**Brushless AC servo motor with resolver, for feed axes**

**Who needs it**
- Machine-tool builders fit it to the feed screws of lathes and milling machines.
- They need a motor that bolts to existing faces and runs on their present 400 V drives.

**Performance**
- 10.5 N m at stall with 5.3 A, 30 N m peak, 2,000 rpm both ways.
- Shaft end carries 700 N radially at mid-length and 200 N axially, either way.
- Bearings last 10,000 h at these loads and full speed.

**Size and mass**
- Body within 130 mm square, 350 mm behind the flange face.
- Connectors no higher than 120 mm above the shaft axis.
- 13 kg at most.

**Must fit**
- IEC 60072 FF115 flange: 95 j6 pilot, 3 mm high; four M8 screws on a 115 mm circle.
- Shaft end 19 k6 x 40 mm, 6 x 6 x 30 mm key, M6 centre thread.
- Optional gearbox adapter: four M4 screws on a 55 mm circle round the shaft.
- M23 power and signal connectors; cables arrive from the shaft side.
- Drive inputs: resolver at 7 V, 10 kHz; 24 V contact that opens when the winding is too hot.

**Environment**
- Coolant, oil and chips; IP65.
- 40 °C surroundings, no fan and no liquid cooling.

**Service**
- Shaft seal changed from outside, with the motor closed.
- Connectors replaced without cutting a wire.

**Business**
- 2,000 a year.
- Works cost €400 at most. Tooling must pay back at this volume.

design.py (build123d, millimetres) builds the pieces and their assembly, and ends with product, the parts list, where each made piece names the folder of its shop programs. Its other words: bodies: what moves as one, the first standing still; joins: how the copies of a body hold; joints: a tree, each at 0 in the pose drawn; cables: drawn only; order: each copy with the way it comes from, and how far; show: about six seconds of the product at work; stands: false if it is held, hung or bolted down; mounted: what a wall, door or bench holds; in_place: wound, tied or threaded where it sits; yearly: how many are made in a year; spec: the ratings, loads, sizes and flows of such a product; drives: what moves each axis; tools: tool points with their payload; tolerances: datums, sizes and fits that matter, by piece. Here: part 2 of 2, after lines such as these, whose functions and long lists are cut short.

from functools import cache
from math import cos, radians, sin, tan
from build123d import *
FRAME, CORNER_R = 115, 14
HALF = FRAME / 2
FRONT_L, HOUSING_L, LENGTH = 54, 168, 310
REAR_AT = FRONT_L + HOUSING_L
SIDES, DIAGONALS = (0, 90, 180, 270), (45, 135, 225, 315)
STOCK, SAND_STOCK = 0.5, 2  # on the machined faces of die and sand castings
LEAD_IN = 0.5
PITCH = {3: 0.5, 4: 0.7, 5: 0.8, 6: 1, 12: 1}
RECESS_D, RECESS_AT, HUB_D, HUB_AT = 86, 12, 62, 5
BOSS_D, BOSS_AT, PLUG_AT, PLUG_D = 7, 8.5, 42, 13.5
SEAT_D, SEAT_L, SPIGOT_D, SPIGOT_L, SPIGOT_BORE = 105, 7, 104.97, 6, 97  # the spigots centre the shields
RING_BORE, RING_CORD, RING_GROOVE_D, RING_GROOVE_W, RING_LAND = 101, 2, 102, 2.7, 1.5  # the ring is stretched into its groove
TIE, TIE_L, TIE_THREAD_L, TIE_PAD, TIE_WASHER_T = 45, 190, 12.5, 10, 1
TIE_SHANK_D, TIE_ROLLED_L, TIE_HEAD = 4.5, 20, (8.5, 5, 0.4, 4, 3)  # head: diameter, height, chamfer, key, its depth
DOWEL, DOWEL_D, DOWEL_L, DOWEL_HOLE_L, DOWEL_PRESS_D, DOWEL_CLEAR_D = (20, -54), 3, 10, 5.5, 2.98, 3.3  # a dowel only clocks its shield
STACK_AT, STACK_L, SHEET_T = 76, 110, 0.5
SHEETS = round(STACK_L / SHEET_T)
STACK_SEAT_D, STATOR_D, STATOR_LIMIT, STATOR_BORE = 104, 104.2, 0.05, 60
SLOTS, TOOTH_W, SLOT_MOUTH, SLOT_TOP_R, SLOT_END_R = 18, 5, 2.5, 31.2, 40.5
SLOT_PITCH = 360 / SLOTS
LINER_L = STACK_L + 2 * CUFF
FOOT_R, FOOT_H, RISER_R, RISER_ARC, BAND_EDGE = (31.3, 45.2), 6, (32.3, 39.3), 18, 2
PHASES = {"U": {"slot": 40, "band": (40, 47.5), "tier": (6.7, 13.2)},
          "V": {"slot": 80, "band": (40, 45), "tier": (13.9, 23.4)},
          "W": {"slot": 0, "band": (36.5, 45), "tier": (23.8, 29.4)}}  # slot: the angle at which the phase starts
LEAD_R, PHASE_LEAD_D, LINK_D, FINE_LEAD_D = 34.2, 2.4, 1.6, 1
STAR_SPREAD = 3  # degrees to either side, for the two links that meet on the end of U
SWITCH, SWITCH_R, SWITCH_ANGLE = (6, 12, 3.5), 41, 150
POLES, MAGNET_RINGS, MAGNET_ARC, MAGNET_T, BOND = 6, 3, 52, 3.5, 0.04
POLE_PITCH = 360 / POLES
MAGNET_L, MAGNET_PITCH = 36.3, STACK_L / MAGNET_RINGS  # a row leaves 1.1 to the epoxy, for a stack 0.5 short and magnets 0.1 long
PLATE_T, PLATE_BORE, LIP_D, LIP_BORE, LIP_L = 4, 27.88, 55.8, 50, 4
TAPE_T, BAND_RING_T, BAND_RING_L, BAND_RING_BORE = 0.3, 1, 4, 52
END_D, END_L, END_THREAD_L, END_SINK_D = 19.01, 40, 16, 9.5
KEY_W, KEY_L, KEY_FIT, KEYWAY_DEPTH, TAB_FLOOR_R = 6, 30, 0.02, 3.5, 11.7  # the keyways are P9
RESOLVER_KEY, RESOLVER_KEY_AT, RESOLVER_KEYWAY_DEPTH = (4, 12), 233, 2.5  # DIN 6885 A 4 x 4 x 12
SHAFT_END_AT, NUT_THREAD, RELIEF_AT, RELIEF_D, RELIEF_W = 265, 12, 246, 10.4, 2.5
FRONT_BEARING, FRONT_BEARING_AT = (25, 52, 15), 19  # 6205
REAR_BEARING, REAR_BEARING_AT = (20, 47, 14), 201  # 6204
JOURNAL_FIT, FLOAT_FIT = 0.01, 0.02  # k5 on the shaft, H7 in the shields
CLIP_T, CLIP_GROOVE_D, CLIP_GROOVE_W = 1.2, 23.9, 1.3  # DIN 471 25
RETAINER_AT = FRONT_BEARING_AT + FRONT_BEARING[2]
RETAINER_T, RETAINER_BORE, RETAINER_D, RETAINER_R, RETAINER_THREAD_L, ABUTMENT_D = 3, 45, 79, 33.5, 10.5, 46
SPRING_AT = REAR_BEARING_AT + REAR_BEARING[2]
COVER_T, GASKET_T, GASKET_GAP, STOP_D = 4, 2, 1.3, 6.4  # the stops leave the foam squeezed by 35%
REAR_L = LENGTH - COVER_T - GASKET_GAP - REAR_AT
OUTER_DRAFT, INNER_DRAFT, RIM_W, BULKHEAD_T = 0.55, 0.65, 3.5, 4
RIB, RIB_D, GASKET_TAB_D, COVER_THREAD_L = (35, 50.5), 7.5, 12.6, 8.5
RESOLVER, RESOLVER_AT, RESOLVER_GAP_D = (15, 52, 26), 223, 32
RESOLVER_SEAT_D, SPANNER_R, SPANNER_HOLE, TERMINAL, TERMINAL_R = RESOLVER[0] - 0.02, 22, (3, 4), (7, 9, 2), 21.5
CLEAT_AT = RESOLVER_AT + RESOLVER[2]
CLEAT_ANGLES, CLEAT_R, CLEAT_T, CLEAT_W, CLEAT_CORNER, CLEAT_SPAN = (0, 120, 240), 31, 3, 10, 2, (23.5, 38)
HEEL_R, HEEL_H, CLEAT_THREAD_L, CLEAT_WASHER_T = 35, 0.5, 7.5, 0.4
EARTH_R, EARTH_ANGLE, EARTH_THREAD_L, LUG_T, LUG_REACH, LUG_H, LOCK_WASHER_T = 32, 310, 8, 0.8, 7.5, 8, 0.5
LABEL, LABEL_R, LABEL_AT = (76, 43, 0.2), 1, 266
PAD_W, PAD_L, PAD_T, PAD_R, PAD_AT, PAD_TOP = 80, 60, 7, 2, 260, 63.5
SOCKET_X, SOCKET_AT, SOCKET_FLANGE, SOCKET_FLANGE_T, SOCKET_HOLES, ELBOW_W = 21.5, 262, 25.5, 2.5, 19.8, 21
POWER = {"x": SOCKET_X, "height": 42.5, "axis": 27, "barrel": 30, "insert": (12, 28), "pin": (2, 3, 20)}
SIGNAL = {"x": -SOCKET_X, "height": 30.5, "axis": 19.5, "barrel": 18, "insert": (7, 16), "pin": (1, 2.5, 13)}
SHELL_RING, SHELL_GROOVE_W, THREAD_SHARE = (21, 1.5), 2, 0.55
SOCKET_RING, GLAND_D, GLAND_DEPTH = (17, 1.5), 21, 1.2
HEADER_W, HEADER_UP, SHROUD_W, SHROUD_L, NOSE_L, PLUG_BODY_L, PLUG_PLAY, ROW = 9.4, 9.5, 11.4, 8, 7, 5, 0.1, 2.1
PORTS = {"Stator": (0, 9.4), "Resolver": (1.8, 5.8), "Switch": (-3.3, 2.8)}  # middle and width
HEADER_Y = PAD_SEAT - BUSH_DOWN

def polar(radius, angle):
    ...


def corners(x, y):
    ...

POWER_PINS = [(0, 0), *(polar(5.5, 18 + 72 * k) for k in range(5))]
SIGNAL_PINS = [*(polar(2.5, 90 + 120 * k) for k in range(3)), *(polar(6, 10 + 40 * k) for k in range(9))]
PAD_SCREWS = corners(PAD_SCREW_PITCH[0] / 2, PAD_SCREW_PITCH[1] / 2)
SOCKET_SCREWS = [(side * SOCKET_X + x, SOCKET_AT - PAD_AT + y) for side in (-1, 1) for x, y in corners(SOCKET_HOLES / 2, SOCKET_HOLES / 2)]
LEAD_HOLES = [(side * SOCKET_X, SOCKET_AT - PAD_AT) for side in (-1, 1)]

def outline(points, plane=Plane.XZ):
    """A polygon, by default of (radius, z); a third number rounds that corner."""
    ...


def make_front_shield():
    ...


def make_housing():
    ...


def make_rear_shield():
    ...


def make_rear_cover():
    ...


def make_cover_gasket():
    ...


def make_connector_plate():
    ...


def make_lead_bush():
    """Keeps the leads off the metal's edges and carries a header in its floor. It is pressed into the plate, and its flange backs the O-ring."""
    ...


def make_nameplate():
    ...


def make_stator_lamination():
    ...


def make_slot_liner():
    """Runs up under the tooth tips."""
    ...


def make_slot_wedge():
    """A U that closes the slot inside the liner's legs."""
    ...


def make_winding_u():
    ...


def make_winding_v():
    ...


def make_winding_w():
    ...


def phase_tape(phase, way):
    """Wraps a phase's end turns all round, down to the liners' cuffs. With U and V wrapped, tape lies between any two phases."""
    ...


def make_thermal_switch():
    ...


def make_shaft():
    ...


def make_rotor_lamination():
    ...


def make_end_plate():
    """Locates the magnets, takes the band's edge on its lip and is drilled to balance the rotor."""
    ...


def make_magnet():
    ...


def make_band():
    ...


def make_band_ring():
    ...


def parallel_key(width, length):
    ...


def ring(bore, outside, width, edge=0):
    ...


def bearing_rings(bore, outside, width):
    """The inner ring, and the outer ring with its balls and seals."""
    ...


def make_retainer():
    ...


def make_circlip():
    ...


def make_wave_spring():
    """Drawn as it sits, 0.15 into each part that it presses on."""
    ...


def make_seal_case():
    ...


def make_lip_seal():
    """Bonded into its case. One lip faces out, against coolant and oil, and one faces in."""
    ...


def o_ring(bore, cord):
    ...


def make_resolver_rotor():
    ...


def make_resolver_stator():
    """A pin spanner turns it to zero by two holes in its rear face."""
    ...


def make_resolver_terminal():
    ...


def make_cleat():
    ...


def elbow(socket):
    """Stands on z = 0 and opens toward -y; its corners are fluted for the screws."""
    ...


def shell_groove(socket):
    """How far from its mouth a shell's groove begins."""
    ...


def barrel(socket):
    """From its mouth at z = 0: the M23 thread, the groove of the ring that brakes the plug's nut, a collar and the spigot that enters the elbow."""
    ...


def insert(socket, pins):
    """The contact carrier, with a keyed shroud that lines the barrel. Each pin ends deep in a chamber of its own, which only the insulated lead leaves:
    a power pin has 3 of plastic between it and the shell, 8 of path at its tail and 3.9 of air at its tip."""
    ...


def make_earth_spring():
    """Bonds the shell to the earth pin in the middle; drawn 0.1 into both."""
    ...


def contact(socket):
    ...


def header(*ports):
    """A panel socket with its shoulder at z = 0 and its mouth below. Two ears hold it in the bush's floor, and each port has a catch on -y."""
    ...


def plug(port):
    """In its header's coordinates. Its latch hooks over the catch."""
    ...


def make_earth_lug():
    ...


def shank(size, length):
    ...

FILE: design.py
def cap_screw(size, length, head_d, key):
    """ISO 4762"""
    with BuildPart() as screw:
        revolve(outline([*shank(size, length), (size / 2, 0), (head_d / 2, 0), (head_d / 2, 0.9 * size), (0.45 * head_d, size), (0, size)]), Axis.Z)
        with BuildSketch(Plane.XY.offset(size)):
            RegularPolygon(key / 2, 6, major_radius=False)
        extrude(amount=-0.55 * size, mode=Mode.SUBTRACT)
    return screw.part


def make_tie_screw():
    head_d, height, edge, key, depth = TIE_HEAD
    r, run_out = TIE_SHANK_D / 2, TIE_ROLLED_L - TIE_L
    with BuildPart() as screw:
        revolve(outline([(0, -TIE_L), (5 / 2, -TIE_L), (5 / 2, run_out), (r, run_out), (r, 0), (head_d / 2, 0), (head_d / 2, height - edge), (head_d / 2 - edge, height), (0, height)]), Axis.Z)
        with BuildSketch(Plane.XY.offset(height)):
            RegularPolygon(key / 2, 6, major_radius=False)
        extrude(amount=-depth, mode=Mode.SUBTRACT)
    return screw.part


def flush_screw(size, length, key):
    """ISO 10642"""
    with BuildPart() as screw:
        revolve(outline([*shank(size, length), (size / 2, -0.62 * size), (1.12 * size, 0), (0, 0)]), Axis.Z)
        with BuildSketch():
            RegularPolygon(key / 2, 6, major_radius=False)
        extrude(amount=-0.44 * size, mode=Mode.SUBTRACT)
    return screw.part


def pan_screw(size, length, head_d):
    """ISO 7045"""
    height = 0.8 * size
    with BuildPart() as screw:
        revolve(outline([*shank(size, length), (size / 2, 0), (head_d / 2, 0), (head_d / 2, height, 0.55 * height), (0, height)]), Axis.Z)
        with BuildSketch(Plane.XY.offset(height)):
            Rectangle(size, 0.22 * size)
            Rectangle(0.22 * size, size)
        extrude(amount=-0.55 * height, mode=Mode.SUBTRACT)
    return screw.part


def make_resolver_nut():  # ISO 10511
    with BuildPart() as nut:
        with BuildSketch():
            RegularPolygon(9, 6, major_radius=False)
        extrude(amount=14.4)
        revolve(outline([(NUT_THREAD / 2, 0), (9, 0), (10.5, 1.2), (10.5, 9.6), (9, 10.8), (8.5, 10.8), (8.5, 14.4, 1.5), (NUT_THREAD / 2, 14.4)]), Axis.Z, mode=Mode.INTERSECT)
    return nut.part


def make_dowel():  # ISO 2338
    with BuildPart() as pin:
        Cylinder(DOWEL_D / 2, DOWEL_L, align=(Align.CENTER, Align.CENTER, Align.MIN))
        chamfer(pin.edges().filter_by(GeomType.CIRCLE), 0.3)
    return pin.part


# ---- Places ----

MOTOR = Plane((0, 0, HALF), x_dir=(-1, 0, 0), z_dir=(0, 1, 0)).location
FLIP, UP = Rot(180, 0, 0), Rot(-90, 0, 0)
STACK_END_AT = STACK_AT + STACK_L
EARTH_AT = CLEAT_AT - HEEL_H + LOCK_WASHER_T
FRONT, BACK, ABOVE, BELOW = [0, -1, 0], [0, 1, 0], [0, 0, 1], [0, 0, -1]


def at(station, x=0, y=0, turn=0):
    return MOTOR * Pos(x, y, station) * Rot(0, 0, turn)


def on_pad(x=0, y=0, lift=0):
    """Upright, from the middle of the connector plate's top face."""
    return Pos(x, PAD_AT + y, HALF + PAD_TOP + lift)


def mouth(socket, x=0, y=0):
    return SOCKET_AT - ELBOW_W / 2 - socket["barrel"], socket["x"] + x, PAD_TOP + socket["axis"] + y


def under(socket):
    """The place of a socket's header and plugs; their latches face the cover."""
    return at(SOCKET_AT, socket["x"], HEADER_Y) * UP


def copies(name, count):
    return [f"{name}-{k + 1}" for k in range(count)]


def lead(diameter, colour, *points):
    """A wire through corners (x, y, station), bent at 3.3 diameters."""
    spots = [(MOTOR * Pos(p)).position for p in points]
    ways = [(b - a).normalized() for a, b in zip(spots, spots[1:])]
    through = [(spots[0], ways[0])]
    for spot, before, after in zip(spots[1:], ways, ways[1:]):
        back = 3.3 * diameter * tan(radians(before.get_angle(after)) / 2)
        through += [(spot - before * back, before), (spot + after * back, after)]
    through.append((spots[-1], ways[-1]))
    return {"d": diameter, "finish": f"{colour} plastic", "through": [["frame", list(spot), list(way)] for spot, way in through]}


def pole(socket, x, row, y):
    """A point in line with a contact of a socket's header, at the height y; row is -1 in front and 1 behind."""
    return socket["x"] + x, y, SOCKET_AT + row * ROW


def pigtail(diameter, colour, socket, pin, x, row):
    """From a pin's tail, down the elbow, to the header."""
    station, pin_x, pin_y = mouth(socket, *pin)
    return lead(diameter, colour, (pin_x, pin_y, station + socket["pin"][2]), (pin_x, pin_y, SOCKET_AT + pin[1]), pole(socket, x, row, HEADER_Y + HEADER_UP))


def over_coil(phase, angle, radius=LEAD_R, lift=0):
    """A point over a phase's rear end turns, at an angle from its start."""
    return *polar(radius, PHASES[phase]["slot"] + angle), STACK_END_AT + PHASES[phase]["tier"][1] + lift


def wiring():
    plug_y, wires = HEADER_Y - SHROUD_L - PLUG_BODY_L, []
    # Each phase is fed at its start. The lead of W is laced along its band as far as the window
    laced = [over_coil("W", 0, 41), *(over_coil("W", angle, 42, 1.4) for angle in (14, 36, 60))]
    lug = polar(EARTH_R, EARTH_ANGLE)[0] + LUG_REACH, polar(EARTH_R, EARTH_ANGLE)[1]
    power = (("black", 1, ROW, -1, 9, [over_coil("U", 0), over_coil("U", 0, lift=15), (*polar(39, 42), REAR_AT + 12)]),
             ("brown", 3, -ROW, -1, 13, [over_coil("V", 0), over_coil("V", 0, lift=5), (*polar(39, 77), REAR_AT + 12)]),
             ("grey", 2, -ROW, 1, 17, [*laced, (*polar(41, 60), REAR_AT + 12)]),
             ("green", 0, ROW, 1, 9, [(*lug, EARTH_AT + LUG_H), (*lug, SOCKET_AT + 20), (lug[0], plug_y - 9, SOCKET_AT + 20)]))
    for colour, pin, x, row, drop, way in power:
        wires += [pigtail(PHASE_LEAD_D, colour, POWER, POWER_PINS[pin], x, row),
                  lead(PHASE_LEAD_D, colour, pole(POWER, x, row, plug_y), pole(POWER, x, row, plug_y - drop), *way[::-1])]
    # The star point: the ends of V and W are linked to the end of U
    for phase, side in (("V", STAR_SPREAD), ("W", -STAR_SPREAD)):
        start, end, top = over_coil(phase, -POLE_PITCH), over_coil("U", side - POLE_PITCH), STACK_END_AT + PHASES["W"]["tier"][1] + 2
        way = [start, (*start[:2], top)] if phase == "V" else [over_coil("W", RISER_ARC / 2 - POLE_PITCH, lift=-3)]
        wires.append(lead(LINK_D, "white", *way, (*end[:2], way[-1][2]), end))
    # Three pairs from the resolver's terminal, and one from the thermal switch
    for colour, pin, column, row in (("red", 3, 2, -1), ("white", 4, 2, 1), ("yellow", 2, 0, -1), ("blue", 5, 0, 1), ("orange", 1, -2, -1), ("black", 0, -2, 1)):
        x, spot = PORTS["Resolver"][0] + column, (column - TERMINAL_R, -row * ROW)
        wires += [pigtail(FINE_LEAD_D, colour, SIGNAL, SIGNAL_PINS[pin], x, row),
                  lead(FINE_LEAD_D, colour, pole(SIGNAL, x, row, plug_y), (*spot, SOCKET_AT + row * ROW), (*spot, CLEAT_AT + TERMINAL[2]))]
    for pin, row in ((7, -1), (6, 1)):
        x, end = PORTS["Switch"][0], over_coil("W", SWITCH_ANGLE + 3 * row, SWITCH_R, SWITCH[2])
        wires += [pigtail(FINE_LEAD_D, "violet", SIGNAL, SIGNAL_PINS[pin], x, row),
                  lead(FINE_LEAD_D, "violet", pole(SIGNAL, x, row, plug_y), pole(SIGNAL, x, row, plug_y - 8 - row), (*end[:2], CLEAT_AT - 6), end)]
    return wires


if __name__ == "__main__":
    stator_sheet, rotor_sheet, magnet = make_stator_lamination(), make_rotor_lamination(), make_magnet()
    liner, wedge = make_slot_liner(), make_slot_wedge()
    end_plate, band_ring, cleat, dowel = make_end_plate(), make_band_ring(), make_cleat(), make_dowel()
    front_inner, front_outer = bearing_rings(*FRONT_BEARING)
    rear_inner, rear_outer = bearing_rings(*REAR_BEARING)
    body_ring, socket_ring, tie_washer = o_ring(RING_BORE, RING_CORD), o_ring(*SOCKET_RING), ring(5.1, 9, TIE_WASHER_T)
    tie_screw, retainer_screw, cleat_screw = make_tie_screw(), cap_screw(4, 12, 7, 3), cap_screw(3, 10, 5.5, 2.5)
    shell_ring, toothed_washer, cleat_washer = o_ring(*SHELL_RING), ring(4.3, 8, LOCK_WASHER_T), ring(3.2, 6, CLEAT_WASHER_T)
    cover_screw, plate_screw, socket_screw = flush_screw(4, 12, 2.5), flush_screw(3, 12, 2), pan_screw(3, 8, 5.6)
    power_pin, signal_pin, lead_bush = contact(POWER), contact(SIGNAL), make_lead_bush()
    ring_middle = RING_LAND + RING_GROOVE_W / 2
    washer_places = [at(RETAINER_AT + RETAINER_T, *polar(RETAINER_R, angle)) for angle in SIDES] + [at(EARTH_AT - LOCK_WASHER_T, *polar(EARTH_R, EARTH_ANGLE))]
    label_x = HALF - (LABEL_AT - REAR_AT + STOCK) * tan(radians(OUTER_DRAFT))
    assembly = Compound(children=[
        at(0) * make_front_shield(),  # Front shield-1
        at(FRONT_L) * make_housing(),  # Housing-1
        at(REAR_AT) * make_rear_shield(),  # Rear shield-1
        at(LENGTH - COVER_T) * make_rear_cover(),  # Rear cover-1
        at(REAR_AT + REAR_L - (GASKET_T - GASKET_GAP) / 2) * make_cover_gasket(),  # Cover gasket-1
        *[at(LENGTH, x, y) * cover_screw for x, y in corners(*RIB)],  # Cover screw
        *[at(REAR_AT + TIE_PAD, x, y) * tie_washer for x, y in corners(TIE, TIE)],  # Sealing washer
        *[at(REAR_AT + TIE_PAD + TIE_WASHER_T, x, y) * tie_screw for x, y in corners(TIE, TIE)],  # Tie screw
        *[at(station) * body_ring for station in (FRONT_L + ring_middle, REAR_AT - ring_middle)],  # Body O-ring
        *[at(station - DOWEL_L / 2, *DOWEL) * dowel for station in (FRONT_L, REAR_AT)],  # Dowel
        at(PLUG_AT, 0, HALF) * UP * flush_screw(6, 10, 4),  # Test plug-1
        at(LABEL_AT, -label_x) * Rot(0, OUTER_DRAFT - 90, 0) * make_nameplate(),  # Nameplate-1
        *[at(STACK_AT + k * SHEET_T) * stator_sheet for k in range(SHEETS)],  # Stator lamination
        *[at(STACK_AT, turn=k * SLOT_PITCH) * liner for k in range(SLOTS)],  # Slot liner
        *[at(STACK_AT, turn=k * SLOT_PITCH) * wedge for k in range(SLOTS)],  # Slot wedge
        at(STACK_AT, turn=PHASES["U"]["slot"]) * make_winding_u(),  # Stator winding U-1
        at(STACK_AT, turn=PHASES["V"]["slot"]) * make_winding_v(),  # Stator winding V-1
        at(STACK_AT, turn=PHASES["W"]["slot"]) * make_winding_w(),  # Stator winding W-1
        at(STACK_AT, turn=PHASES["U"]["slot"]) * phase_tape("U", -1),  # Front phase tape U-1
        at(STACK_AT, turn=PHASES["U"]["slot"]) * phase_tape("U", 1),  # Rear phase tape U-1
        at(STACK_AT, turn=PHASES["V"]["slot"]) * phase_tape("V", -1),  # Front phase tape V-1
        at(STACK_AT, turn=PHASES["V"]["slot"]) * phase_tape("V", 1),  # Rear phase tape V-1
        at(STACK_END_AT + PHASES["W"]["tier"][1], *polar(SWITCH_R, SWITCH_ANGLE), SWITCH_ANGLE) * make_thermal_switch(),  # Thermal switch-1
        at(0) * make_shaft(),  # Shaft-1
        at(-END_L / 2, END_D / 2 - KEYWAY_DEPTH) * Rot(0, 90, 0) * parallel_key(KEY_W, KEY_L),  # Key-1
        at(RESOLVER_KEY_AT, RESOLVER_SEAT_D / 2 - RESOLVER_KEYWAY_DEPTH) * Rot(0, 90, 0) * parallel_key(*RESOLVER_KEY),  # Resolver key-1
        *[at(STACK_AT + k * SHEET_T) * rotor_sheet for k in range(SHEETS)],  # Rotor lamination
        *[place * end_plate for place in (at(STACK_AT) * FLIP, at(STACK_END_AT))],  # End plate
        *[at(STACK_AT + (row + 0.5) * MAGNET_PITCH, turn=k * POLE_PITCH + row * SLOT_PITCH / MAGNET_RINGS) * magnet for row in range(MAGNET_RINGS) for k in range(POLES)],  # Magnet
        at(STACK_AT) * make_band(),  # Rotor band-1
        *[place * Pos(0, 0, PLATE_T + LIP_L - BAND_RING_L) * band_ring for place in (at(STACK_AT) * FLIP, at(STACK_END_AT))],  # Band ring
        at(FRONT_BEARING_AT) * front_inner,  # Front bearing inner-1
        at(FRONT_BEARING_AT) * front_outer,  # Front bearing outer-1
        at(FRONT_BEARING_AT - CLIP_T) * make_circlip(),  # Circlip-1
        at(RETAINER_AT) * make_retainer(),  # Bearing retainer-1
        *[place * toothed_washer for place in washer_places],  # Toothed washer
        *[at(RETAINER_AT + RETAINER_T + LOCK_WASHER_T, *polar(RETAINER_R, angle)) * retainer_screw for angle in SIDES],  # Retainer screw
        at(HUB_AT) * make_seal_case(),  # Seal case-1
        at(HUB_AT) * make_lip_seal(),  # Lip seal-1
        at(REAR_BEARING_AT) * rear_inner,  # Rear bearing inner-1
        at(REAR_BEARING_AT) * rear_outer,  # Rear bearing outer-1
        at(SPRING_AT) * make_wave_spring(),  # Wave spring-1
        at(RESOLVER_AT) * make_resolver_rotor(),  # Resolver rotor-1
        at(RESOLVER_AT) * make_resolver_stator(),  # Resolver stator-1
        at(CLEAT_AT, -TERMINAL_R) * make_resolver_terminal(),  # Resolver terminal-1
        at(CLEAT_AT) * make_resolver_nut(),  # Resolver nut-1
        *[at(CLEAT_AT, *polar(CLEAT_R, angle), angle) * cleat for angle in CLEAT_ANGLES],  # Resolver cleat
        *[at(CLEAT_AT + CLEAT_T, *polar(CLEAT_R, angle)) * cleat_washer for angle in CLEAT_ANGLES],  # Cleat washer
        *[at(CLEAT_AT + CLEAT_T + CLEAT_WASHER_T, *polar(CLEAT_R, angle)) * cleat_screw for angle in CLEAT_ANGLES],  # Cleat screw
        at(EARTH_AT, *polar(EARTH_R, EARTH_ANGLE)) * make_earth_lug(),  # Earth lug-1
        at(EARTH_AT + LUG_T, *polar(EARTH_R, EARTH_ANGLE)) * cap_screw(4, 8, 7, 3),  # Earth screw-1
        on_pad(lift=-PAD_T) * make_connector_plate(),  # Connector plate-1
        *[on_pad(x, y) * plate_screw for x, y in PAD_SCREWS],  # Plate screw
        *[on_pad(x, y, -PAD_T) * lead_bush for x, y in LEAD_HOLES],  # Lead bush
        *[on_pad(x, y, face + GLAND_DEPTH / 2) * socket_ring for face in (-PAD_T, 0) for x, y in LEAD_HOLES],  # Socket O-ring
        on_pad(*LEAD_HOLES[0]) * elbow(POWER),  # Power elbow-1
        on_pad(*LEAD_HOLES[1]) * elbow(SIGNAL),  # Signal elbow-1
        *[on_pad(x, y, SOCKET_FLANGE_T) * socket_screw for x, y in SOCKET_SCREWS],  # Socket screw
        at(*mouth(POWER)) * barrel(POWER),  # Power socket-1
        at(*mouth(SIGNAL)) * barrel(SIGNAL),  # Signal socket-1
        *[at(*mouth(socket)) * Pos(0, 0, shell_groove(socket) + SHELL_GROOVE_W / 2) * shell_ring for socket in (POWER, SIGNAL)],  # Shell O-ring
        at(*mouth(POWER)) * insert(POWER, POWER_PINS),  # Power insert-1
        at(*mouth(POWER)) * make_earth_spring(),  # Earth spring-1
        at(*mouth(SIGNAL)) * insert(SIGNAL, SIGNAL_PINS),  # Signal insert-1
        *[at(*mouth(POWER, x, y)) * power_pin for x, y in POWER_PINS],  # Power pin
        *[at(*mouth(SIGNAL, x, y)) * signal_pin for x, y in SIGNAL_PINS],  # Signal pin
        under(POWER) * header("Stator"),  # Power header-1
        under(SIGNAL) * header("Resolver", "Switch"),  # Signal header-1
        under(POWER) * plug("Stator"),  # Stator plug-1
        under(SIGNAL) * plug("Resolver"),  # Resolver plug-1
        under(SIGNAL) * plug("Switch"),  # Switch plug-1
    ])


def made(folder, material, finish, **more):
    return {"folder": folder, "material": material, "finish": finish, **more}


def bought(name, material, finish, grams, **more):
    return {"bought": name, "material": material, "finish": finish, "grams": grams, **more}


def male(size, start, end):
    return [{"male": True, "d": size, "pitch": PITCH[size], "from": [0, 0, start], "to": [0, 0, end]}]


def fit(diameter, z, size):
    return {"at": [0, 0, z], "d": diameter, "size": size}


def put(names, way, travel):
    return {"put": [names] if isinstance(names, str) else names, "from": way, "travel": travel}


STATOR_SHEETS, ROTOR_SHEETS = copies("Stator lamination", SHEETS), copies("Rotor lamination", SHEETS)
LINERS, WEDGES, MAGNETS = copies("Slot liner", SLOTS), copies("Slot wedge", SLOTS), copies("Magnet", POLES * MAGNET_RINGS)
WIRE = "motor winding of enamelled copper wire 0.95 mm class H, 6 x 29 turns, 400 V 5.3 A"
RESOLVER_UNIT = "frameless resolver size 21, 3 pole pairs, 7 V 10 kHz, with keyway"
SEAL_UNIT = "radial shaft seal DIN 3760 B 25 x 40 x 7, stainless case, two FKM lips"
POWER_INSERT = "M23 connector insert, 6 poles, 630 V 28 A, with earth spring"
TAPES = [f"{end} phase tape {phase}" for phase in "UV" for end in ("Front", "Rear")]
SLOT_PHASES = ["WVU"[k % 3] for k in range(SLOTS)]

product = {
    "name": "Brushless AC servo motor, 115 frame, with resolver",
    "yearly": 2000,
    "pieces": {
        "Front shield": made("front_shield", "aluminium A356", "#55574f paint"),
        "Housing": made("housing", "aluminium 6063-T6", "#1b1c1e paint"),
        "Rear shield": made("rear_shield", "aluminium A380", "#1b1c1e paint"),
        "Rear cover": made("rear_cover", "aluminium A380", "#1b1c1e paint"),
        "Connector plate": made("connector_plate", "aluminium 6061-T6", "#1b1c1e paint"),
        "Cover gasket": made("cover_gasket", "foam", "black rubber"),  # closed-cell NBR sponge
        "Lead bush": made("lead_bush", "PA6-GF30", "white plastic"),
        "Nameplate": made("nameplate", "PET", "#c4c6cc plastic"),
        # Both laminations are stamped from 0.5 strip, and each sheet has an insulating coat
        "Stator lamination": made("stator_lamination", "electrical steel M400-50A", "steel"),
        "Rotor lamination": made("rotor_lamination", "electrical steel M400-50A", "steel"),
        # Liners and wedges are of class F polyester laminate
        "Slot liner": made("slot_liner", "PET", "#eee6cf plastic"),
        "Slot wedge": made("slot_wedge", "PET", "#eee6cf plastic"),
        "Shaft": made("shaft", "steel C45", "#7b7872 steel", threads=male(NUT_THREAD, RELIEF_AT + RELIEF_W, SHAFT_END_AT)),
        "End plate": made("end_plate", "aluminium 6061-T6", "aluminium"),
        "Band ring": made("band_ring", "stainless steel 304", "stainless steel"),
        "Bearing retainer": made("bearing_retainer", "structural steel S355", "zinc steel"),
        "Resolver cleat": made("resolver_cleat", "structural steel S355", "zinc steel"),
        "Tie screw": made("tie_screw", "bolt steel 23MnB4", "zinc steel", threads=male(5, -TIE_L, TIE_ROLLED_L - TIE_L)),
        # The wire is bought and wound into the slots; each phase is drawn as one solid, without its turns, enamel and lacing
        "Stator winding U": bought(WIRE + ", phase U", "copper", "copper", 420),
        "Stator winding V": bought(WIRE + ", phase V", "copper", "copper", 440),
        "Stator winding W": bought(WIRE + ", phase W", "copper", "copper", 460),
        **{tape: bought("glass-cloth insulating tape 0.15 mm, class F, half lapped", "glass fibre", "#eee6cf plastic", 4) for tape in TAPES},
        "Thermal switch": bought("thermal switch 140 C, normally closed, 24 V, in a cap that insulates 4 kV", "PBT-GF30", "white plastic", 1),
        # Bonded in a jig that takes its zero from the keyway, and magnetised afterwards, the six rows north and south in turn
        "Magnet": bought("SmCo arc magnet R25.5 x 3.5 x 36.3, 52 degrees", "samarium cobalt", "dark grey steel", 26),
        "Rotor band": bought("glass-fibre banding tape 0.3 mm with epoxy", "glass fibre", "#b9a86a plastic", 13),
        "Front bearing inner": {"bought": "BEARING 6205"},
        "Front bearing outer": {"bought": "BEARING 6205"},
        "Rear bearing inner": {"bought": "BEARING 6204"},
        "Rear bearing outer": {"bought": "BEARING 6204"},
        "Circlip": bought("circlip DIN 471 25 x 1.2", "spring steel", "blackened steel", 2, flexible=True),
        "Wave spring": bought("wave spring washer for a 47 mm bearing, 4 waves, 0.46 thick, free height 3.8, 129 N at 2", "spring steel", "blackened steel", 2, flexible=True),
        "Seal case": bought(SEAL_UNIT, "stainless steel 304", "#7b7872 steel", 8),
        "Lip seal": bought(SEAL_UNIT, "rubber FKM", "black rubber", 2),
        "Body O-ring": {"bought": f"ORING {RING_BORE}x{RING_CORD}", "material": "rubber FKM"},
        "Socket O-ring": {"bought": f"ORING {SOCKET_RING[0]}x{SOCKET_RING[1]}", "material": "rubber FKM"},
        "Shell O-ring": {"bought": f"ORING {SHELL_RING[0]}x{SHELL_RING[1]}", "material": "rubber FKM", "finish": "#5a3d2b plastic"},
        "Resolver rotor": bought(RESOLVER_UNIT, "steel", "steel", 90),
        "Resolver stator": bought(RESOLVER_UNIT, "steel", "steel", 190),
        "Resolver terminal": bought(RESOLVER_UNIT, "PBT-GF30", "black plastic", 0.3),
        "Resolver key": bought("parallel key DIN 6885 A 4 x 4 x 12", "steel C45", "steel", 1.4),
        "Resolver nut": {"bought": "ISO10511 M12x1"},
        "Key": bought("parallel key DIN 6885 A 6 x 6 x 30", "steel C45", "steel", 8),
        "Dowel": {"bought": f"ISO2338 {DOWEL_D}x{DOWEL_L}"},
        "Sealing washer": bought("copper sealing washer DIN 7603 5 x 9 x 1", "copper", "copper", 0.4),
        "Retainer screw": {"bought": "ISO4762 M4x12"},
        "Cleat screw": {"bought": "ISO4762 M3x10"},
        "Earth screw": {"bought": "ISO4762 M4x8"},
        "Toothed washer": bought("toothed lock washer DIN 6798 A 4.3", "spring steel", "zinc steel", 0.1),
        "Cleat washer": bought("toothed lock washer DIN 6798 A 3.2", "spring steel", "zinc steel", 0.05),
        "Earth lug": bought("earth ring terminal M4, angled, for 1.5 mm2", "copper", "tin", 1),
        # These two pass through the wall and come with their seal, a coated thread or an O-ring under the head, which is not drawn
        "Cover screw": bought("countersunk sealing screw M4 x 12", "steel", "blackened steel", 1.3, threads=male(4, -12, -2.5)),
        "Test plug": bought("countersunk sealing screw M6 x 10", "steel", "zinc steel", 2.8, threads=male(6, -10, -3.7)),
        # Plate and socket screws go in with threadlocker, which is not listed as a join
        "Plate screw": {"bought": "ISO10642 M3x12", "finish": "blackened steel"},
        "Socket screw": {"bought": "ISO7045 M3x8", "finish": "blackened steel"},
        "Power elbow": bought("angled flange housing for an M23 power connector", "zinc", "#17181c paint", 48),
        "Signal elbow": bought("angled flange housing for an M23 signal connector", "zinc", "#17181c paint", 36),
        "Power socket": bought("M23 x 1 power connector shell, IP67", "brass", "#6f6c68 steel", 36),
        "Signal socket": bought("M23 x 1 signal connector shell, IP67", "brass", "#6f6c68 steel", 22),
        "Power insert": bought(POWER_INSERT, "PA6-GF30", "#14566e plastic", 6),
        "Earth spring": bought(POWER_INSERT, "phosphor bronze", "tin", 0.1, flexible=True),
        "Signal insert": bought("M23 connector insert, 12 poles, 160 V 7 A", "PA6-GF30", "#27383f plastic", 3),
        "Power pin": bought("crimp contact pin 2 mm, 28 A", "brass", "gold", 0.5),
        "Signal pin": bought("crimp contact pin 1 mm, 7 A", "brass", "gold", 0.07),
        # Headers and plugs are drawn without their crimp contacts
        "Power header": bought("snap-in panel socket, 2 x 2 poles, keyed, 600 V 16 A", "PA6 V0", "white plastic", 3),
        "Signal header": bought("snap-in panel socket, 6 + 2 poles, keyed, 50 V 2 A", "PA6 V0", "white plastic", 2),
        "Stator plug": bought("latching plug, 2 x 2 poles, keyed, 600 V 16 A", "PA6 V0", "white plastic", 2),
        "Resolver plug": bought("latching plug, 2 x 3 poles, keyed, 50 V 2 A", "PA6 V0", "white plastic", 1),
        "Switch plug": bought("latching plug, 2 poles, keyed, 50 V 2 A", "PA6 V0", "white plastic", 0.5),
    },
    "bodies": {
        "frame": ["Housing-1"],
        "rotor": ["Shaft-1", "Key-1", "Resolver key-1", *ROTOR_SHEETS, *copies("End plate", 2), *MAGNETS, "Rotor band-1", *copies("Band ring", 2),
                  "Front bearing inner-1", "Rear bearing inner-1", "Circlip-1", "Resolver rotor-1", "Resolver nut-1"],
    },
    "joins": [
        # Both stacks are bonded with varnish, and baked under pressure
        *[[a, b, "glue"] for a, b in zip(STATOR_SHEETS, STATOR_SHEETS[1:])],
        # The stack and the end plates are shrunk, not pressed cold
        *[[sheet, "Housing-1", "press"] for sheet in STATOR_SHEETS],
        # Impregnating varnish bonds the winding and its insulation. A liner or magnet is listed with one of the sheets that it is bonded to
        *[[liner, STATOR_SHEETS[SHEETS // 2], "glue"] for liner in LINERS],
        *[[piece, f"Stator winding {phase}-1", "glue"] for pieces in (WEDGES, LINERS) for piece, phase in zip(pieces, SLOT_PHASES)],
        *[[f"{tape}-1", f"Stator winding {tape[-1]}-1", "glue"] for tape in TAPES],
        ["Thermal switch-1", "Stator winding W-1", "glue"],
        *[[a, b, "glue"] for a, b in zip(ROTOR_SHEETS, ROTOR_SHEETS[1:])],
        *[[sheet, "Shaft-1", "glue"] for sheet in ROTOR_SHEETS],
        *[[magnet, ROTOR_SHEETS[(2 * (k // POLES) + 1) * SHEETS // (2 * MAGNET_RINGS)], "glue"] for k, magnet in enumerate(MAGNETS)],
        *[[piece, "Rotor band-1", "glue"] for piece in (*MAGNETS, *copies("End plate", 2), *copies("Band ring", 2))],
        *[[plate, "Shaft-1", "press"] for plate in copies("End plate", 2)],
        *[[piece, "Shaft-1", "press"] for piece in ("Front bearing inner-1", "Rear bearing inner-1", "Key-1", "Resolver key-1")],
        ["Circlip-1", "Shaft-1", "snap"],
        ["Seal case-1", "Front shield-1", "press"],
        *[[dowel, "Housing-1", "press"] for dowel in copies("Dowel", 2)],
        ["Nameplate-1", "Rear shield-1", "glue"],
        # In a bought receptacle the shell is sealed into its elbow, and the insert and the crimped pins latch
        *[[f"{kind} {a}-1", f"{kind} {b}-1", "press"] for kind in ("Power", "Signal") for a, b in (("socket", "elbow"), ("insert", "socket"))],
        *[[pin, "Power insert-1", "press"] for pin in copies("Power pin", len(POWER_PINS))],
        *[[pin, "Signal insert-1", "press"] for pin in copies("Signal pin", len(SIGNAL_PINS))],
        *[[bush, "Connector plate-1", "press"] for bush in copies("Lead bush", 2)],
        ["Power header-1", "Lead bush-1", "snap"], ["Signal header-1", "Lead bush-2", "snap"],
        ["Stator plug-1", "Power header-1", "snap"], ["Resolver plug-1", "Signal header-1", "snap"], ["Switch plug-1", "Signal header-1", "snap"],
    ],
    "joints": [{"name": "shaft", "type": "hinge", "on": "frame", "moves": "rotor", "at": [0, FRONT_BEARING_AT, HALF], "axis": FRONT}],
    "drives": [{"joint": "shaft", "by": ["Stator winding U-1", "Magnet-1"], "rated": 10.5, "peak": 30, "speed": 12000, "brake": False}],
    "tools": [{"on": "Shaft-1", "at": [0, -END_L / 2, HALF], "payload_kg": 70}],

    # The drive stands in the machine's cabinet, with the fuses and the current limit; its stop circuit removes the phase currents.
    # Phases: 3 x 400 V from the drive's 560 V bus, 5.3 A, 16 A peak; power pins 2 to 4, 1.5 mm2 leads through the power header and the stator plug to the starts
    # of windings U (pin 2), W (pin 3) and V (pin 4); two links join their ends in the star. Power pins 5 and 6 are spare, for the version with a brake.
    # Earth: power pin 1, by its spring to the socket's shell and elbow, and through header and plug to the lug on the rear shield. The joint faces of shields,
    # housing, plate and elbows are masked when painted, and carry it on.
    # Resolver: 7 V 10 kHz 50 mA from the drive, sine and cosine back to its feedback input; three pairs from signal pins 1 to 6, through the signal header and the resolver plug.
    # Thermal switch: 24 V 10 mA from the drive's temperature input; one pair from signal pins 7 and 8, through the signal header and the switch plug.
    "cables": wiring(),
    "order": [
        {"group": "stator", "steps": [
            {"put": STATOR_SHEETS[:1]},
            *[put(sheet, BACK, 2) for sheet in STATOR_SHEETS[1:]],
            put(LINERS, BACK, LINER_L + 5),
            # Phase by phase, the inserter draws coils and wedges in with one stroke; the end turns are then formed and taped
            *[step for phase in PHASES for step in (
                put([wedge for wedge, owner in zip(WEDGES, SLOT_PHASES) if owner == phase], BACK, LINER_L + 30),
                *({"put": [f"{piece}-1"], "in_place": "wound"} for piece in (f"Stator winding {phase}", *TAPES) if piece[-1] == phase))],
            put("Thermal switch-1", BACK, 10)]},
        # The bearing is screwed into its shield while the cup is open and no magnet is near
        {"group": "front end", "steps": [
            {"put": ["Front shield-1"]},
            put(["Front bearing inner-1", "Front bearing outer-1"], BACK, 45),
            put("Bearing retainer-1", BACK, 30),
            put(copies("Toothed washer", 4), BACK, 25),
            put(copies("Retainer screw", 4), BACK, 40),
            put("Body O-ring-1", BACK, 10)]},
        {"group": "rear end", "steps": [
            {"put": ["Rear shield-1"]},
            put("Wave spring-1", FRONT, 25),
            put("Body O-ring-2", FRONT, 25)]},
        {"group": "shaft", "steps": [{"put": ["Shaft-1"]}, put("End plate-1", BACK, 200)]},
        {"group": "rotor", "steps": [
            {"put": ROTOR_SHEETS[:1]},
            *[put(sheet, BACK, 2) for sheet in ROTOR_SHEETS[1:]],
            put("@shaft", FRONT, 195),
            put("End plate-2", BACK, 80),
            *[put(magnet, [-x, 0, y], 10) for k, magnet in enumerate(MAGNETS) for x, y in [polar(1, k * POLE_PITCH + k // POLES * SLOT_PITCH / MAGNET_RINGS)]],
            {"put": ["Rotor band-1"], "in_place": "wound"},
            put("Band ring-1", FRONT, 120), put("Band ring-2", BACK, 80),
            put(["Rear bearing inner-1", "Rear bearing outer-1"], BACK, 60),
            put("Resolver key-1", [-1, 0, 0], 10),
            # A sleeve through the seal's seat bears on the inner ring, and the shaft is drawn in by its M6 thread
            put("@front end", FRONT, 105),
            put("Circlip-1", FRONT, 62),
            # The shield's joint face stands on a tube round the rotor, which takes the press force past the bearing; a sleeve guides the greased lips over the keyway
            put(["Seal case-1", "Lip seal-1"], FRONT, 55)]},
        # Both sockets are wired to their headers and tested on the bench. The pins are crimped to their leads, which are threaded ahead of the insert
        {"group": "power contacts", "steps": [{"put": ["Power insert-1", "Earth spring-1"]}, put(copies("Power pin", len(POWER_PINS)), BACK, 30)]},
        {"group": "signal contacts", "steps": [{"put": ["Signal insert-1"]}, put(copies("Signal pin", len(SIGNAL_PINS)), BACK, 20)]},
        {"group": "sockets", "steps": [
            {"put": ["Connector plate-1"]},
            put(copies("Lead bush", 2), BELOW, 12), put(copies("Socket O-ring", 4)[:2], BELOW, 10), put(copies("Socket O-ring", 4)[2:], ABOVE, 5),
            put(["Power elbow-1", "Signal elbow-1"], ABOVE, 10), put(copies("Socket screw", 8), ABOVE, 50),
            put(["Power socket-1", "Signal socket-1"], FRONT, 10), put(copies("Shell O-ring", 2), FRONT, 20),
            put("@power contacts", FRONT, 30), put("@signal contacts", FRONT, 20),
            put(["Power header-1", "Signal header-1"], BELOW, 12)]},
        {"put": ["Housing-1"]},
        put("@stator", BACK, HOUSING_L + 10),
        put("Dowel-1", FRONT, 10), put("Dowel-2", BACK, 10),
        put("@rotor", FRONT, 210),
        put("@rear end", BACK, 60),
        put(copies("Sealing washer", 4), BACK, 80),
        put(copies("Tie screw", 4), BACK, 270),
        put("@sockets", ABOVE, 20), put(copies("Plate screw", 2), ABOVE, 60),
        *[{"put": [f"Plate screw-{k}"], "path": [[0, 0, 13], [side * 35, 0, 0]]} for k, side in ((3, -1), (4, 1))],
        put(["Resolver rotor-1", "Resolver stator-1", "Resolver terminal-1"], BACK, 85),
        put("Resolver nut-1", BACK, 60),
        put("Toothed washer-5", BACK, 60), put("Earth lug-1", BACK, 60), put("Earth screw-1", BACK, 70),
        *[{"put": [f"{port} plug-1"], "path": [[0, 0, -NOSE_L - 2], [0, 55, 0]]} for port in PORTS],
        put(copies("Resolver cleat", 3), BACK, 60),
        put(copies("Cleat washer", 3), BACK, 60),
        # Zeroing: direct current from U to V locks the rotor, and the resolver's stator is turned until its sine vanishes; then these screws are tightened.
        # Keys, jig and fixture leave 3 degrees at most to correct
        put(copies("Cleat screw", 3), BACK, 70),
        put("Cover gasket-1", BACK, 10), put("Rear cover-1", BACK, 10), put(copies("Cover screw", 4), BACK, 15),
        put("Test plug-1", ABOVE, 10), put("Nameplate-1", [1, 0, 0], 5), put("Key-1", [-1, 0, 0], 10),
    ],
    "show": [{"move": {"shaft": 720}, "seconds": 1.5}, {"move": {"shaft": 990}, "seconds": 1.5, "steady": True}, {"move": {"shaft": 1080}, "seconds": 0.6},
             {"move": {"shaft": 1170}, "seconds": 0.6}, {"move": {"shaft": 0}, "seconds": 1.8}],
    # The shrink fit, and the seats that centre the rotor in the stator
    "tolerances": {
        "Stator lamination": {"features": [fit(STATOR_D, SHEET_T / 2, [-STATOR_LIMIT, STATOR_LIMIT])]},
        "Housing": {"features": [fit(STACK_SEAT_D, HOUSING_L / 2, "JS7"), fit(SEAT_D, SEAT_L / 2, "JS7"), fit(SEAT_D, HOUSING_L - SEAT_L / 2, "JS7")]},
        "Front shield": {"features": [fit(SPIGOT_D, FRONT_L + SPIGOT_L - 2 * LEAD_IN, "js7"),
                                      fit(FRONT_BEARING[1] + FLOAT_FIT, FRONT_BEARING_AT + FRONT_BEARING[2] / 2, "JS7")]},
        "Rear shield": {"features": [fit(SPIGOT_D, 2 * LEAD_IN - SPIGOT_L, "js7"),
                                     fit(REAR_BEARING[1] + FLOAT_FIT, REAR_BEARING_AT - REAR_AT + REAR_BEARING[2] / 2, "JS7")]},
    },
    "stands": False,
    "mounted": ["Front shield-1"],
    "spec": {
        "size": [FRAME, LENGTH + END_L, HALF + PAD_TOP + POWER["height"]], "grams": 11700, "volts": 400, "ip": 65,
        "mates": [["Front shield-1", "PCD 115"], ["Shaft-1", "M6"]],
        "loads": [{"on": "Shaft-1", "newtons": 700, "way": [0, 0, -1], "at": [0, -END_L / 2, HALF]}, {"on": "Shaft-1", "newtons": 200, "way": BACK, "at": [0, -END_L, HALF]},
                  {"joint": "shaft", "newton_metres": 30}],
    },
}
